**Miniature nitrogen gas spring for press tools**

**Who needs it and why**
- Toolmakers load strippers, blank holders and lifters with springs set in pockets of the tool. Small tools have room for only a narrow spring, yet need high force from first contact, without preload.
- We want a sealed, rechargeable gas spring whose rod is pushed in by the press and returned by the gas.

**Performance**
- Initial force: at least 1,500 N at 20 °C
- Working travel: at least 34 mm
- Force at the end of a slow full stroke: at most 2 times the initial force
- Life: 1 million strokes

**Size and mass**
- Length, rod out: at most 120 mm
- Height at full rated stroke: at most 75 mm
- Mass: at most 100 g, since many springs ride on moving plates

**Must fit**
- Flat-bottomed pockets of 19.5 to 20 mm; body 19 ±0.1 mm
- Existing flange clamps: a 2 mm wire ring, half inside the 19 mm diameter, centred 16 mm below the body's top
- Existing foot clamps: a nose of 1 mm radius, reaching 1 mm inside the 19 mm diameter, centred 6 mm above the base
- An M6 x 1 hole in the base, for a fixing screw or the toolroom's charging adapter; either may enter 5 mm
- Charging sets regulated to 180 bar

**Duty and environment**
- Crank presses, up to 60 strokes a minute
- Spring temperature up to 70 °C; oil, dust and metal flakes around the rod

**Safety**
- If a jammed tool suddenly lets go of a fully pressed rod, the rod must stay in the body.
- The gas can be let out through the base before any work on the spring.

**Business**
- 20,000 a year
- Factory cost: at most €14

---

**What the gas has to do**

1. **Rod of 11 mm.** The charge is fixed at 180 bar, so the rod's section sets the force. A 10 mm rod gives 18 MPa x 78.5 mm² = 1,410 N, which is too little. An 11 mm rod gives 18 x 95.0 = 1,710 N. A 12 mm rod would also do, but with the same seal section it takes 0.5 mm more from the wall around the seal.

2. **Stroke of 38 mm.** The tool uses 34 mm. The other 4 mm is reserve for a press set too deep. At 38 mm the tip still stands 1 mm above the body and the head is 1 mm off the base plug.

3. **Three pressures.** The gas room holds 9.86 cm³ beside 0.3 cm³ of oil, and the rod displaces 95 mm² x 38 mm = 3.61 cm³.
   - Slow stroke: 180 x (9.86/6.25)^1.25 = 318 bar, or 3,020 N.
   - Fast stroke, with no time to lose heat: 180 x (9.86/6.25)^2.09 = 467 bar, or 4,440 N.
   - Fast stroke at 70 °C: I estimate less than 600 bar, still to be tested, and size the pressure parts for 600 bar.

   The exponents are estimates for real nitrogen at these pressures.

**Finding gas room inside 19 mm**

4. **Hollow rod.** The rod is drilled 8.2 mm across and 53 mm deep, which adds 2.8 cm³ of gas. It also removes about 22 g; a solid rod would bring the spring to about 110 g. The wall left is 1.4 mm.

5. **Valve inside the rod.** The first millimetres of the M6 hole must stay free, so the charging valve sits above them and reaches 23.7 mm over the base. At full stroke the hollow rod passes over it. A solid rod would have to stop above the valve, making the spring 14.7 mm longer: 83 mm pressed, and still 79 mm with the stroke cut to 34 mm, against a limit of 75 mm.

6. **Chamber recessed between the clamps.** The clamps need 1 mm deep grooves, with a root diameter of 17 mm. A straight 16 mm bore would leave 0.5 mm of wall there. A straight 14.4 mm bore would raise the slow end force to about 2.02 times the initial force. So the bore is 14.4 mm at the lower groove, 16 mm in the chamber and 13 mm at the upper groove. The walls are 1.3, 1.5 and 2.0 mm. At 600 bar the chamber wall sees 60 x (9.5² + 8²)/(9.5² - 8²) = 353 MPa, in 42CrMo4 toughened to at least 1,055 MPa yield, which the ring's groove asks for (point 8). The lower groove's root also carries the plug's 9.8 kN: over 64 mm² that is 153 MPa, before notch and bending, which are still to be worked out.

**Closing the two ends**

7. **The neck is part of the body.** The alternative is a closed base and a screwed-in seal bush. Around a 15 mm seal groove, a bush with a 1 mm wall is already 17 mm across, leaving the body 1 mm before any thread is cut. With the groove cut straight into the body, the wall is 2 mm. The rod then enters from the base, so its head is 14.3 mm, to pass the 14.4 mm bore.

8. **Wire ring at the base.** A screwed plug needs threads on two pieces and a lock against loosening. A ring of 1 mm spring wire needs a groove in the body and a round seat on the plug, both turned with the rest, which suits the cost target. Gas presses the plug onto it with 60 MPa x 163 mm² = 9.8 kN. The wire's shear section is π x 15 x 1 x 330/360 = 43 mm², so it sees 226 MPa. A fixing screw's preload adds to the load on ring and groove, so a greatest tightening torque must be set. The root of the ring's groove sets the body's yield: at 750 MPa it is estimated to give way near 640 bar, little above the hot peak. For a groove that holds the gas in, I want 1.5 times 600 bar, so the body has 750 x 900/640 = 1,055 MPa. A collar on the plug stands inside the ring, 0.025 mm away, and keeps it in its groove. Once vented, the plug can be pushed 1 mm in to free the ring.

**Keeping the rod sealed, straight and captive**

9. **Two guides, one on each side of the seal.** They are bought wrapped bushes, 11 x 13 x 3 mm, lined with bronze and PTFE. Their outer ends are 11.8 mm apart. With 0.04 mm of play the extended tip can move about 0.17 mm sideways.

10. **Seal and wiper.** A polyurethane U-cup faces the gas, with an acetal back-up ring behind it that narrows the gap at the rod to 0.05 mm. Outside the outer guide, a wiper keeps flakes out. Its lip sits 1 mm below the body's top and stays on the rod's full diameter even at full stroke.

11. **Nitrided rod.** Steel 41CrAlMo7 is nitrided to about 1,000 HV, ground and polished to Ra 0.1 µm for the seal. The head and its root are left unhardened, to stay tough under a blow.

12. **Conical stop.** The head's back is a cone at 30° to the axis, bearing on a matching cone in the body. A flat shoulder would load the head's root in bending. After a slow stroke a runaway rod carries about (1,710 + 3,020)/2 N x 0.038 m = 90 J; after a fast one at 70 °C I estimate up to 130 J, still to be tested. If it draws the head through the cone, the neck's 11.4 mm land behind the seal is the second catch. Two notches in the head's rim lead gas past the stop.

**A valve without a spring**

13. **Poppet closed by the charge.** A sprung valve needs another small part and room for it. Here supply gas lifts a brass poppet 1 mm. When the supply is dumped, the chamber's pressure shuts it. A metal stop limits the squeeze of its 0.6 mm O-ring to 0.15 mm, or 25%. To vent, a pin pushes the stem with 18 MPa x 2.0 mm² = 36 N.

**How each piece is made at 20,000 a year**

- **Body:** turned in two chuckings from bar toughened to 1,055 MPa yield, then blackened. Bar this hard turns more slowly. The neck grooves are shallow enough for a boring bar that passes the 11.4 mm land.
- **Rod:** turned, drilled, notched, nitrided, ground and polished.
- **Base plug:** 42CrMo4, turned, tapped and blackened. The tapped hole runs 3 mm past the valve's thread.
- **Valve body:** stainless steel 304, turned, threaded and broached for a 3 mm key. Its thin rim is staked into three tabs.
- **Poppet:** turned from brass bar.
- **Retaining ring:** spring wire bent round a mandrel, a little more open than it sits.
- **Bought:** guide bushes, rod seal, wiper, back-up rings and NBR 90 O-rings. This avoids tooling for small precision parts.

**Order of assembly**

1. Fit the valve body's O-ring. Put the seat O-ring on the poppet, drop both in and stake the tabs.
2. Screw the valve into the plug at 1.5 N m. Fit the plug's back-up ring, then its O-ring.
3. From the base, push the rod's back-up ring and seal through the empty inner guide seat into their groove. Press in the inner guide.
4. From the top, press in the outer guide and fit the wiper.
5. Pass the rod in from the base and add the oil.
6. Push the plug in past the ring groove, spring the ring in and draw the plug back onto it.
7. Charge, cycle, check the force and test for leaks.

**Check against the brief**

| Target | Verdict |
|---|---|
| Initial force 1,500 N | Met: 1,710 N |
| Travel 34 mm | Met: 38 mm |
| End force at most 2 times | Met by calculation: 1.77 times; to be confirmed by test |
| Length 120 mm, pressed height 75 mm | Met: 106 and 68 mm |
| Mass 100 g | Met: 88 g |
| Pocket and clamps | Met: 19 mm body, grooves of 1 mm radius at 16 mm below the top and 6 mm above the base |
| M6 free for 5 mm | Met: 6.8 mm to the valve, including a 0.5 mm countersink |
| Charge at 180 bar, vent through the base | Met in layout; valve to be tested |
| 60 strokes a minute, 70 °C, dirt, 1 million strokes | To be tested |
| Runaway rod stays in | To be tested |
| €14 | Not costed; the wire ring, springless valve and bought seals serve it |

**Weak spots, and what must change**

- The root of the ring's groove is estimated to reach yield near 900 bar, but 1 million strokes could still crack it. It needs a pressure-cycling test.
- Safety against overpressure is missed, and the outward stop has no cushion. A runaway rod would crush the inner guide and seal, and the spring would be scrap. How much of the blow the cone, head and hollow rod can absorb must be calculated before the runaway test. Overcharged or filling with oil, the body could burst, so the base plug must get a fine vent that opens between 600 and 900 bar, in a form and at a pressure still to be worked out.
- Safety against overtravel is missed too. The tool must limit the travel: 1 mm past full stroke the rod hits the plug. A press could so break the ring's hold on a charged spring; the rod's head must open the same vent first, in a way still to be worked out.
- The port has no closing screw, and too long a fixing screw would reach the valve. The spring must come with a closing screw, and its base must be marked with the 5 mm that a screw may enter.

**Next steps**

The model that follows has no vent yet. Steps 1 and 2 hold up its release, and so do the tests still open in the table, the runaway rod's first.

1. Calculate the stress at the lower clamp groove's root, then pressure-cycle it and the ring's groove.
2. Lay out the vent in the base plug; test it by overpressure and overtravel.
3. Cost the whole spring against the €14, with the vent and the harder body.

design.py (build123d, millimetres) builds the pieces and their assembly, and ends with product, the parts list, where each made piece names the folder of its shop programs. Its other words: bodies: what moves as one, the first standing still; joins: how the copies of a body hold; joints: a tree, each at 0 in the pose drawn; holds_by: the pair that keeps a setting, or hand, or load; flexible: thin and springy; stops: copies that meet at the end of a range; order: each copy with the way it comes from, and how far; show: about six seconds of the product at work; stands: false if it is held, hung or bolted down; mounted: what a wall, door or bench holds; set: formed after fitting; part_of: the larger machine; yearly: how many are made in a year; spec: the ratings, loads, sizes and flows of such a product; aside: pushed off its place meanwhile; fills: oil, gas, sand, potting or vacuum in a vessel, not drawn.

FILE: design.py
"""Miniature nitrogen die spring: 170 daN at 180 bar, stroke 38. Each piece is built along its own z."""
from math import pi, radians, tan

from build123d import *


STROKE, CHARGE_BAR = 38, 180
EDGE = 0.2  # broken edges
PLAY = 0.05  # of plug, valve and poppet in their bores
DRILL_ANGLE = 140  # ends of blind holes
LEAD = tan(radians(30))  # slope of the lead-ins that seals pass

# Body; heights from the base
BODY_D, BODY_L, BORE_D = 19, 67, 15
BASE_EDGE_R, TOP_EDGE_R, GROOVE_EDGE_R, BORE_LEAD = 0.8, 1.5, 0.25, 0.3
OUTER_GROOVES = [(6, 1), (51, 1), (63, 0.75)]  # height, radius; R1 takes a clamp's 2 mm wire, as on VDI 3003 springs
BORE_L, ORING_BORE = 4.6, 14.4
CHAMBER_D, CHAMBER_Z, CHAMBER_R = 16, 9, 2  # the gas room is recessed between the mounting grooves
NECK_D, MOUTH_D = 11.4, 13.4  # the neck's land, behind the seal, catches a rod that has flown out freely
GUIDE_SEAT_D, GUIDE_W, INNER_GUIDE_Z, OUTER_GUIDE_Z = 13, 3, 52.2, 61  # H7 seats for ISO 3547 bushes
SEAL_GROOVE_D, SEAL_GROOVE_W, SEAL_GROOVE_Z = 15, 4, INNER_GUIDE_Z + GUIDE_W
WIPER_GROOVE_D, WIPER_GROOVE_W, WIPER_Z = 14.5, 1.3, OUTER_GUIDE_Z + GUIDE_W
NECK_GROOVES = [(WIPER_GROOVE_D, WIPER_Z, WIPER_GROOVE_W), (SEAL_GROOVE_D, SEAL_GROOVE_Z, SEAL_GROOVE_W)]
BODY_BORE = [  # lead-in, ring bore, step for the plug, O-ring bore, ramp into the gas room
    (BORE_D + 2 * BORE_LEAD * LEAD, 0), (BORE_D, BORE_LEAD), (BORE_D, BORE_L),
    (ORING_BORE, BORE_L + (BORE_D - ORING_BORE) / 2 / LEAD), (ORING_BORE, CHAMBER_Z),
    (CHAMBER_D, CHAMBER_Z + (CHAMBER_D - ORING_BORE) / 2 / LEAD),
]

# Rod; heights from its inner end
ROD_D, TIP_LEAD, TIP_R = 11, 1, 1
PROUD = 1  # of the body at full stroke: the reserve
ROD_Z = 48  # of its inner end over the base
HEAD_D, RIM_L, ROOT_R = 14.3, 1.2, 1  # the head's back is a cone, which stops on the body's
STOP_ANGLE = 30  # to the axis: under a blow the head is drawn down, not torn off
NOTCH_D, NOTCH_ROOT_D = 3, 12.6  # two notches in the rim lead gas past the stop to the seal
HOLLOW_D, HOLLOW_L, HOLLOW_EDGE = 8.2, 53, 0.4  # gas room
CENTRE_D = 2  # 60 degree centre in the tip
STOP_SLOPE = tan(radians(STOP_ANGLE))
HEAD_L = RIM_L + (HEAD_D - ROD_D) / 2 / STOP_SLOPE
OVERALL_L = BODY_L + STROKE + PROUD
ROD_L = OVERALL_L - ROD_Z
CHAMBER_TOP, NECK_Z = (ROD_Z + RIM_L + (HEAD_D - d) / 2 / STOP_SLOPE for d in (CHAMBER_D, GUIDE_SEAT_D))

# Bought guides and seals, of slim section to suit the thin wall
GUIDE_PLAY, GUIDE_TIGHT = 0.04, 0.05
BACKUP_BORE, BACKUP_T, SCARF_ANGLE = 11.1, 0.8, 22
SCARF_W = 0.01  # a knife cut, which lies shut
SEAL_H, SEAL_WEB, LIP_T, LIP_SQUEEZE, HEEL_PLAY = 3, 1.4, 0.6, 0.2, 0.05
CUP_ROOT_W, CUP_ROOT_R = 0.6, 0.3
WIPER_H, WIPER_FOOT_H, WIPER_BORE, WIPER_NECK_D, WIPER_D = 2, 1.2, 11.4, 12.6, 14.7
BACKUP_Z = SEAL_GROOVE_Z + SEAL_GROOVE_W - BACKUP_T

# Retaining ring, half sunk in the bore like a DIN 7993 ring
WIRE_D, RING_D, RING_ARC, RING_Z = 1, BORE_D, 330, 2.8
RING_GROOVE_D = RING_D + WIRE_D
RING_RAMP = [(RING_D + WIRE_D / 2 / LEAD, RING_Z + WIRE_D / 4), (BORE_D, RING_Z + WIRE_D)]  # unloaded flank, a lead-in

# Base plug; heights from the base
SPIGOT_D, SPIGOT_Z, PORT_SINK_D = 12.5, 0.2, 7
PORT_D, PORT_PITCH = 6, 1  # ISO 261 M6, for the fixing screw or the charging adapter
CORE_D = PORT_D - PORT_PITCH
TAP_L, CORE_L, VALVE_BORE = 15, 16.5, 4.2
FLANGE_D, PLUG_TRAVEL = BORE_D - PLAY, 1  # pushed in by so much, the plug frees the ring
COLLAR_D, COLLAR_Z = FLANGE_D - WIRE_D, RING_Z - EDGE  # the collar stands inside the retaining ring and locks it
PLUG_D, PLUG_L, BOSS_D, BOSS_TOP, BOSS_R = ORING_BORE - PLAY, 9, 7.6, 19.5, 0.6
PLUG_ORING, PLUG_GROOVE_D, PLUG_GROOVE_Z, PLUG_GROOVE_W = (12, 1.5), 12.1, 5.6, 2.7  # with its back-up ring
SHOULDER_Z = RING_Z + WIRE_D / 2
SPIGOT_L = COLLAR_Z - (COLLAR_D - SPIGOT_D) / 2
FLANGE_CONE = [(d, BORE_L - PLUG_TRAVEL + (BORE_D - d) / 2 / LEAD) for d in (FLANGE_D, PLUG_D)]

# Charging valve; heights from its socket end
VALVE_Z, VALVE_THREAD_L, SHANK_D, NOSE_D = 7, 5, 4.9, VALVE_BORE - PLAY
UNDERCUT_D, UNDERCUT_W = 4.7, 2  # thread relief
SOCKET_AF, SOCKET_L, PILOT_D, PILOT_L = 3, 3, 3.1, 8.5  # for an ISO 2936 key of 3
VALVE_ORING, VALVE_GROOVE_D, VALVE_GROOVE_Z, VALVE_GROOVE_W = (3, 0.8), 3, 10.7, 1.1  # passes clear of the M6 crests
THROAT_D, SEAT_D, SEAT_Z, CAGE_D, RIM_D = 1.4, 2.5, 12.5, 3.1, 3.9  # the seat is flat
TABS, TAB_W, TAB_L = 3, 1, 1
CONE_Z = CORE_L - VALVE_Z + (CORE_D - SHANK_D) / 2 / LEAD
NOSE_END = BOSS_TOP - VALVE_Z

# Poppet; heights from the seat. Its land fills the throat, and its head stops on a step, which sets the O-ring's squeeze
STEM_D, STEM_L, LAND_D, LAND_L, WAIST_W = 1.1, 5, THROAT_D - PLAY, 0.3, 0.45
POPPET_D, POPPET_L, POPPET_EDGE = 2.8, 2.2, 0.1
WAIST_D, SEAT_CORD, LIFT = 1, 0.6, 1
POPPET_STEM = [  # stem and land, each with a lead-in for the O-ring
    (STEM_D - 2 * POPPET_EDGE, -STEM_L), (STEM_D, POPPET_EDGE / LEAD - STEM_L),
    (STEM_D, -LAND_L - (LAND_D - STEM_D) / 2 / LEAD), (LAND_D, -LAND_L),
]

# Valve heights that follow from the poppet
STOP_Z = SEAT_Z + WAIST_W
TAB_Z = SEAT_Z + POPPET_L + LIFT
VALVE_L = TAB_Z + TAB_L
THREAD_CHAMFER = (PORT_D - SHANK_D) / 2 * LEAD
UNDERCUT_Z = VALVE_THREAD_L + THREAD_CHAMFER
VALVE_OUTLINE = [  # thread end, shank, stop cone, nose, and the cage, which is slimmer so that staking can't make it bind
    (PORT_D, VALVE_THREAD_L), (SHANK_D, UNDERCUT_Z), (SHANK_D, CONE_Z), (NOSE_D, CONE_Z + (SHANK_D - NOSE_D) / 2 / LEAD),
    (NOSE_D, NOSE_END), (RIM_D, NOSE_END + (NOSE_D - RIM_D) / 2 / LEAD), (RIM_D, VALVE_L),
]

UP = (Align.CENTER, Align.CENTER, Align.MIN)


def turned(*corners):
    """A solid of revolution from its (diameter, height) corners."""
    with BuildPart() as solid:
        with BuildSketch(Plane.XZ):
            Polygon(*[(d / 2, z) for d, z in corners], align=None)
        revolve(axis=Axis.Z)
    return solid.part


def band(inner, outer, z, width):
    return turned((inner, z), (outer, z), (outer, z + width), (inner, z + width))


def point_length(d):
    return d / 2 / tan(radians(DRILL_ANGLE / 2))


def drilled(d, depth):
    return turned((0, 0), (d, 0), (d, depth), (0, depth + point_length(d)))


def rim(piece, d, *heights):
    """The circular edges of diameter d at these heights."""
    circles = piece.edges().filter_by(GeomType.CIRCLE)
    return [e for e in circles for z in heights if abs(2 * e.radius - d) + abs(e.arc_center.Z - z) < 1e-3]


def make_body():
    with BuildPart() as body:
        Cylinder(BODY_D / 2, BODY_L, align=UP)
        fillet(rim(body, BODY_D, 0), BASE_EDGE_R)
        fillet(rim(body, BODY_D, BODY_L), TOP_EDGE_R)
        for z, r in OUTER_GROOVES:
            with Locations((0, 0, z)):
                Torus(BODY_D / 2, r, mode=Mode.SUBTRACT)
            fillet(rim(body, BODY_D, z - r, z + r), GROOVE_EDGE_R)
        # Plug bore, gas chamber, stop cone, the guides' seats on each side of the neck, and wiper mouth
        add(turned((0, 0), *BODY_BORE, (CHAMBER_D, CHAMBER_TOP), (GUIDE_SEAT_D, NECK_Z), (GUIDE_SEAT_D, SEAL_GROOVE_Z),
                   (NECK_D, SEAL_GROOVE_Z), (NECK_D, OUTER_GUIDE_Z), (GUIDE_SEAT_D, OUTER_GUIDE_Z), (GUIDE_SEAT_D, WIPER_Z),
                   (MOUTH_D, WIPER_Z), (MOUTH_D, BODY_L), (0, BODY_L)), mode=Mode.SUBTRACT)
        fillet(rim(body, CHAMBER_D, CHAMBER_TOP) + rim(body, *BODY_BORE[-1]), CHAMBER_R)
        for groove in NECK_GROOVES:
            add(band(0, *groove), mode=Mode.SUBTRACT)
        chamfer(rim(body, GUIDE_SEAT_D, SEAL_GROOVE_Z, WIPER_Z) + rim(body, MOUTH_D, BODY_L), EDGE)
        fillet(rim(body, GUIDE_SEAT_D, NECK_Z), EDGE)
        with BuildSketch(Plane.XZ):  # groove of the retaining ring
            with Locations((RING_D / 2, RING_Z)):
                Circle(WIRE_D / 2)
            Polygon((BORE_D / 2, RING_Z), *[(d / 2, z) for d, z in RING_RAMP], align=None)
        revolve(axis=Axis.Z, mode=Mode.SUBTRACT)
    return body.part


def make_rod():
    tip_d = ROD_D - 2 * TIP_LEAD * LEAD
    with BuildPart() as rod:
        add(turned((0, 0), (HEAD_D, 0), (HEAD_D, RIM_L), (ROD_D, HEAD_L), (ROD_D, ROD_L - TIP_LEAD), (tip_d, ROD_L),
                   (CENTRE_D, ROD_L), (0, ROD_L - CENTRE_D / 2 / LEAD)))
        fillet(rim(rod, ROD_D, HEAD_L), ROOT_R)
        fillet(rim(rod, tip_d, ROD_L), TIP_R)
        chamfer(rim(rod, HEAD_D, 0), EDGE)
        add(drilled(HOLLOW_D, HOLLOW_L), mode=Mode.SUBTRACT)
        chamfer(rim(rod, HOLLOW_D, 0), HOLLOW_EDGE)
        with PolarLocations((NOTCH_ROOT_D + NOTCH_D) / 2, 2):
            Hole(NOTCH_D / 2)
    return rod.part


def make_guide_ring():
    """A wrapped bush, with its bore as pressed in; without its butt joint"""
    with BuildPart() as ring:
        Cylinder((GUIDE_SEAT_D + GUIDE_TIGHT) / 2, GUIDE_W, align=UP)
        Hole((ROD_D + GUIDE_PLAY) / 2)
        chamfer(ring.edges().filter_by(GeomType.CIRCLE), EDGE)
    return ring.part


def make_backup_ring(bore=BACKUP_BORE, outside=SEAL_GROOVE_D):
    with BuildPart() as ring:
        Cylinder(outside / 2, BACKUP_T, align=UP)
        Hole(bore / 2)
        with Locations((outside / 2, 0, BACKUP_T / 2)):
            Box(bore, bore, SCARF_W, rotation=(SCARF_ANGLE, 0, 0), mode=Mode.SUBTRACT)
    return ring.part


def make_rod_seal():
    """A U-cup, free: its lips, at z = 0, stand wider than their room."""
    inner, outer, middle = ROD_D - 2 * LIP_SQUEEZE, SEAL_GROOVE_D + 2 * LIP_SQUEEZE, (ROD_D + SEAL_GROOVE_D) / 2
    root = SEAL_H - SEAL_WEB
    with BuildPart() as seal:
        add(turned((inner, 0), (outer, 0), (SEAL_GROOVE_D - 2 * HEEL_PLAY, SEAL_H), (ROD_D + 2 * HEEL_PLAY, SEAL_H)))
        add(turned((inner + 2 * LIP_T, 0), (outer - 2 * LIP_T, 0), (middle + CUP_ROOT_W, root), (middle - CUP_ROOT_W, root)),
            mode=Mode.SUBTRACT)
        fillet(rim(seal, middle + CUP_ROOT_W, root) + rim(seal, middle - CUP_ROOT_W, root), CUP_ROOT_R)
    return seal.part


def make_wiper():
    """Free: the lip is smaller than the rod, the foot larger than its groove."""
    lip = ROD_D - 2 * LIP_SQUEEZE
    with BuildPart() as wiper:
        add(turned((WIPER_BORE, 0), (WIPER_D, 0), (WIPER_GROOVE_D, WIPER_FOOT_H), (WIPER_NECK_D, WIPER_FOOT_H),
                   (lip + 2 * LIP_T, WIPER_H), (lip, WIPER_H)))
        fillet(rim(wiper, WIPER_NECK_D, WIPER_FOOT_H), EDGE)
    return wiper.part


def make_retaining_ring():
    with BuildPart() as ring:
        with BuildSketch(Plane.XZ), Locations((RING_D / 2, 0)):
            Circle(WIRE_D / 2)
        revolve(axis=Axis.Z, revolution_arc=RING_ARC)
    return ring.part


def make_base_plug():
    cone_end = CORE_L + (CORE_D - VALVE_BORE) / 2 / LEAD
    with BuildPart() as plug:
        add(turned((0, SPIGOT_Z), (SPIGOT_D, SPIGOT_Z), (SPIGOT_D, SPIGOT_L), (COLLAR_D, COLLAR_Z), (COLLAR_D, SHOULDER_Z),
                   (FLANGE_D, SHOULDER_Z), *FLANGE_CONE, (PLUG_D, PLUG_L), (BOSS_D, PLUG_L), (BOSS_D, BOSS_TOP), (0, BOSS_TOP)))
        add(band(0, FLANGE_D, RING_Z, WIRE_D / 2))  # seat of the retaining ring
        with Locations((0, 0, RING_Z)):
            Torus(FLANGE_D / 2, WIRE_D / 2, mode=Mode.SUBTRACT)
        fillet(rim(plug, BOSS_D, PLUG_L), BOSS_R)
        chamfer(rim(plug, SPIGOT_D, SPIGOT_Z) + rim(plug, PLUG_D, PLUG_L) + rim(plug, BOSS_D, BOSS_TOP), EDGE)
        add(band(PLUG_GROOVE_D, BORE_D, PLUG_GROOVE_Z, PLUG_GROOVE_W), mode=Mode.SUBTRACT)
        # Port: thread, core hole, conical stop and the valve's seal bore
        add(turned((0, 0), (PORT_D, 0), (PORT_D, TAP_L), (CORE_D, TAP_L), (CORE_D, CORE_L), (VALVE_BORE, cone_end),
                   (VALVE_BORE, BOSS_TOP), (0, BOSS_TOP)), mode=Mode.SUBTRACT)
        chamfer(rim(plug, PORT_D, SPIGOT_Z), (PORT_SINK_D - PORT_D) / 2)
    return plug.part


def make_valve_body(staked=True):
    with BuildPart() as valve:
        add(turned((0, 0), (SHANK_D, 0), (PORT_D, THREAD_CHAMFER), *VALVE_OUTLINE, (0, VALVE_L)))
        add(band(UNDERCUT_D, PORT_D, UNDERCUT_Z, UNDERCUT_W), mode=Mode.SUBTRACT)
        add(band(VALVE_GROOVE_D, PORT_D, VALVE_GROOVE_Z, VALVE_GROOVE_W), mode=Mode.SUBTRACT)
        add(drilled(PILOT_D, PILOT_L), mode=Mode.SUBTRACT)
        Hole(THROAT_D / 2)
        with Locations((0, 0, VALVE_L)):  # cage, stop and seat
            CounterBoreHole(SEAT_D / 2, CAGE_D / 2, VALVE_L - STOP_Z, VALVE_L - SEAT_Z)
        with BuildSketch():
            RegularPolygon(SOCKET_AF / 2, 6, major_radius=False)
        extrude(amount=SOCKET_L, mode=Mode.SUBTRACT)
        if staked:  # tabs, lanced from the cage's rim and folded in behind the poppet
            wall = (RIM_D - CAGE_D) / 2
            with Locations((0, 0, TAB_Z + wall)), PolarLocations(RIM_D / 2, TABS):
                Box(2 * TAB_L, TAB_W, TAB_L, align=UP, mode=Mode.SUBTRACT)
            with Locations((0, 0, TAB_Z)), PolarLocations((RIM_D - wall) / 2, TABS):
                Box(TAB_L - wall / 2, TAB_W, wall, align=(Align.MAX, Align.CENTER, Align.MIN))
    return valve.part


def make_poppet():
    """Its O-ring is captive in the waist, so that it lifts off the seat against the gas."""
    with BuildPart() as poppet:
        add(turned((0, -STEM_L), *POPPET_STEM, (LAND_D, WAIST_W), (POPPET_D, WAIST_W), (POPPET_D, POPPET_L), (0, POPPET_L)))
        add(band(WAIST_D, POPPET_D, 0, WAIST_W), mode=Mode.SUBTRACT)
    return poppet.part


def make_oring(bore, cord):
    with BuildPart() as ring:
        Torus((bore + cord) / 2, cord / 2)
    return ring.part


def on_axis(height):
    """The spring lies on its side, base at y = 0, rod toward +y."""
    return [0, height, BODY_D / 2]


def at(height):
    return Location(on_axis(height), (-90, 0, 0))


if __name__ == "__main__":
    guide_ring = make_guide_ring()
    assembly = Compound(children=[
        at(0) * make_body(),  # Body-1
        at(ROD_Z) * make_rod(),  # Rod-1
        at(OUTER_GUIDE_Z) * guide_ring,  # Guide ring-1
        at(INNER_GUIDE_Z) * guide_ring,  # Guide ring-2
        at(BACKUP_Z) * make_backup_ring(),  # Backup ring-1
        at(BACKUP_Z - SEAL_H) * make_rod_seal(),  # Rod seal-1
        at(WIPER_Z) * make_wiper(),  # Wiper-1
        at(0) * make_base_plug(),  # Base plug-1
        at(PLUG_GROOVE_Z) * make_backup_ring(PLUG_GROOVE_D, ORING_BORE),  # Plug backup ring-1
        at(PLUG_GROOVE_Z + (BACKUP_T + PLUG_GROOVE_W) / 2) * make_oring(*PLUG_ORING),  # Plug O-ring-1
        at(RING_Z) * make_retaining_ring(),  # Retaining ring-1
        at(VALVE_Z) * make_valve_body(),  # Valve body-1
        at(VALVE_Z + VALVE_GROOVE_Z + VALVE_GROOVE_W / 2) * make_oring(*VALVE_ORING),  # Valve O-ring-1
        at(VALVE_Z + SEAT_Z) * make_poppet(),  # Poppet-1
        at(VALVE_Z + SEAT_Z + WAIST_W / 2) * make_oring(WAIST_D, SEAT_CORD),  # Seat O-ring-1
    ])

# Ratings
OIL = 300  # mm3
SLOW, FAST = 1.25, 2.09  # real nitrogen from 180 bar and 20 C: pressure goes with these powers of its density
ROD_AREA = pi / 4 * ROD_D**2
GAS_VOLUME = pi / 4 * (CHAMBER_D**2 * (ROD_Z - PLUG_L) + HOLLOW_D**2 * HOLLOW_L - BOSS_D**2 * (BOSS_TOP - PLUG_L)) - OIL
COMPRESSION = GAS_VOLUME / (GAS_VOLUME - ROD_AREA * STROKE)
END_BAR, PEAK_BAR = (round(CHARGE_BAR * COMPRESSION**power) for power in (SLOW, FAST))  # after a slow and a fast stroke
START_FORCE, END_FORCE, PEAK_FORCE = (round(bar / 10 * ROD_AREA) for bar in (CHARGE_BAR, END_BAR, PEAK_BAR))

TOP, BASE = [0, 1, 0], [0, -1, 0]
PLUG_UNIT = ["Base plug-1", "Plug backup ring-1", "Plug O-ring-1", "Valve body-1", "Valve O-ring-1"]
POPPET_UNIT = ["Poppet-1", "Seat O-ring-1"]
ROD_TRAVEL = ROD_Z - PLUG_L
NBR_90 = "rubber NBR 90 Shore A"

product = {
    "name": "Miniature nitrogen gas spring",
    "yearly": 20000,
    "pieces": {
        "Body": {"folder": "body", "material": "alloy steel 42CrMo4", "finish": "blackened steel"},
        "Rod": {"folder": "rod", "material": "nitriding steel 41CrAlMo7", "finish": "polished steel"},
        "Guide ring": {"bought": f"wrapped bush {ROD_D}x{GUIDE_SEAT_D}x{GUIDE_W}, steel back, bronze and PTFE lining",
                       "material": "steel", "finish": "zinc steel"},
        "Backup ring": {"bought": f"back-up ring {ROD_D}x{SEAL_GROOVE_D}x{BACKUP_T}, scarf-cut",
                        "material": "acetal (POM)", "finish": "white plastic", "flexible": True},
        "Rod seal": {"bought": f"gas spring rod seal {ROD_D}x{SEAL_GROOVE_D}x{SEAL_H}, PU 94 Shore A, trimmed lips, 600 bar with back-up",
                     "material": "TPU", "finish": "blue plastic"},
        "Wiper": {"bought": f"rod wiper {ROD_D}x{WIPER_GROOVE_D}x{WIPER_H}, PU 94 Shore A", "material": "TPU", "finish": "black plastic"},
        "Base plug": {"folder": "base_plug", "material": "alloy steel 42CrMo4", "finish": "#4e4650 blackened steel",
                      "threads": [{"male": False, "d": PORT_D, "pitch": PORT_PITCH, "from": [0, 0, SPIGOT_Z], "to": [0, 0, TAP_L]}]},
        "Plug backup ring": {"bought": f"back-up ring {PLUG_GROOVE_D}x{ORING_BORE}x{BACKUP_T}, scarf-cut",
                             "material": "acetal (POM)", "finish": "white plastic", "flexible": True},
        "Retaining ring": {"folder": "retaining_ring", "material": "spring steel", "finish": "blackened steel", "flexible": True},
        "Valve body": {"folder": "valve_body", "material": "stainless steel 304", "finish": "stainless steel", "set": True,
                       "threads": [{"male": True, "d": PORT_D, "pitch": PORT_PITCH, "from": [0, 0, 0], "to": [0, 0, VALVE_THREAD_L]}]},
        "Poppet": {"folder": "poppet", "material": "brass C360", "finish": "brass"},
        # The O-rings are drawn free, not stretched and squeezed as fitted
        "Plug O-ring": {"bought": "ORING {}x{}".format(*PLUG_ORING), "material": NBR_90},
        "Valve O-ring": {"bought": "ORING {}x{}".format(*VALVE_ORING), "material": NBR_90},
        "Seat O-ring": {"bought": f"ORING {WAIST_D}x{SEAT_CORD}", "material": NBR_90},
    },
    "bodies": {"cylinder": ["Body-1"], "rod": ["Rod-1"], "plug": PLUG_UNIT, "poppet": POPPET_UNIT},
    "joins": [["Retaining ring-1", "Body-1", "snap"], ["Guide ring-1", "Body-1", "press"], ["Guide ring-2", "Body-1", "press"]],
    "joints": [
        # Gas holds the rod out. The die ends the working stroke at STROKE; the rod bottoms when its tip is flush with the body
        {"name": "stroke", "type": "slide", "on": "cylinder", "moves": "rod", "at": on_axis(SEAL_GROOVE_Z), "axis": BASE,
         "range": [0, ROD_TRAVEL], "holds_by": "load"},
        # Gas holds the plug on its ring; once vented, it is pushed in to a step so that the ring can be fitted or picked out
        {"name": "unlock", "type": "slide", "on": "cylinder", "moves": "plug", "at": on_axis(PLUG_GROOVE_Z), "axis": TOP,
         "range": [0, PLUG_TRAVEL], "holds_by": "load"},
        # No spring: supply gas or a venting pin opens it; it shuts as the supply is dumped, and the charge holds it shut
        {"name": "valve", "type": "slide", "on": "plug", "moves": "poppet", "at": on_axis(VALVE_Z + SEAT_Z), "axis": TOP,
         "range": [0, LIFT], "holds_by": "load"},
    ],
    "stops": [
        {"joint": "stroke", "at": 0, "between": ["Rod-1", "Body-1"]},
        {"joint": "stroke", "at": ROD_TRAVEL, "between": ["Rod-1", "Base plug-1"]},
        {"joint": "unlock", "at": 0, "between": ["Base plug-1", "Retaining ring-1"]},
        {"joint": "unlock", "at": PLUG_TRAVEL, "between": ["Base plug-1", "Body-1"]},
        {"joint": "valve", "at": 0, "between": ["Poppet-1", "Valve body-1"]},
        {"joint": "valve", "at": LIFT, "between": ["Poppet-1", "Valve body-1"]},
    ],
    "order": [
        {"group": "plug", "steps": [
            {"put": ["Base plug-1"]},
            {"group": "valve", "steps": [
                {"put": ["Valve body-1"]},
                {"put": ["Valve O-ring-1"], "from": TOP, "travel": 10},  # over a thimble, before the tabs are staked
                {"group": "poppet", "steps": [{"put": ["Poppet-1"]}, {"put": ["Seat O-ring-1"], "from": BASE, "travel": 10}]},
                {"put": ["@poppet"], "from": TOP, "travel": 14},
            ]},
            {"put": ["@valve"], "from": BASE, "travel": 30},
            {"put": ["Plug backup ring-1"], "from": TOP, "travel": 18},
            {"put": ["Plug O-ring-1"], "from": TOP, "travel": 18},
        ]},
        {"put": ["Body-1"]},
        # Pushed out of a fitting sleeve and through the empty inner seat, back-up ring and seal (heel first) open in their groove
        {"put": ["Backup ring-1"], "from": BASE, "travel": BODY_L},
        {"put": ["Rod seal-1"], "from": BASE, "travel": BODY_L},
        {"put": ["Guide ring-2"], "from": BASE, "travel": BODY_L},  # on a mandrel that stops on the body's cone
        {"put": ["Guide ring-1"], "from": TOP, "travel": 10},
        {"put": ["Wiper-1"], "from": TOP, "travel": 10},
        {"put": ["Rod-1"], "from": BASE, "travel": 110},
        {"put": ["@plug"], "from": BASE, "travel": 30},
        {"put": ["Retaining ring-1"], "from": BASE, "travel": 10,
         "aside": {copy: [0, PLUG_TRAVEL, 0] for copy in PLUG_UNIT + POPPET_UNIT}},
    ],
    "show": [
        {"move": {"valve": LIFT}, "seconds": 0.3}, {"move": {"valve": 0}, "seconds": 0.3},
        *2 * [{"move": {"stroke": STROKE}, "seconds": 1.6}, {"move": {"stroke": 0}, "seconds": 1.1}],
    ],
    "fills": [{"in": "Body-1", "of": "nitrogen", "litres": round(GAS_VOLUME / 1e6, 4)},
              {"in": "Body-1", "of": "mineral oil", "litres": OIL / 1e6}],
    "stands": False,
    "mounted": ["Body-1"],  # by a pocket or groove clamp; a base screw would hold the plug instead
    "part_of": "press tool",
    "spec": {
        "size": [OVERALL_L, BODY_D, BODY_D],
        "grams": 88,
        "mates": [["Base plug-1", "M6"]],
        "work": [{"drive": "stroke", "by": "fluid", "out": "stroke", "travel": STROKE, "newtons": 1700, "rated": START_FORCE}],
        "loads": [{"in": "Body-1", "bar": PEAK_BAR}, {"on": "Rod-1", "newtons": PEAK_FORCE, "way": BASE, "at": on_axis(OVERALL_L)}],
        "flows": [{"of": "nitrogen", "bar": CHARGE_BAR, "in": on_axis(1), "out": on_axis(ROD_Z - 1),
                   "open": {"valve": LIFT}, "shut": {"valve": 0}}],
    },
}
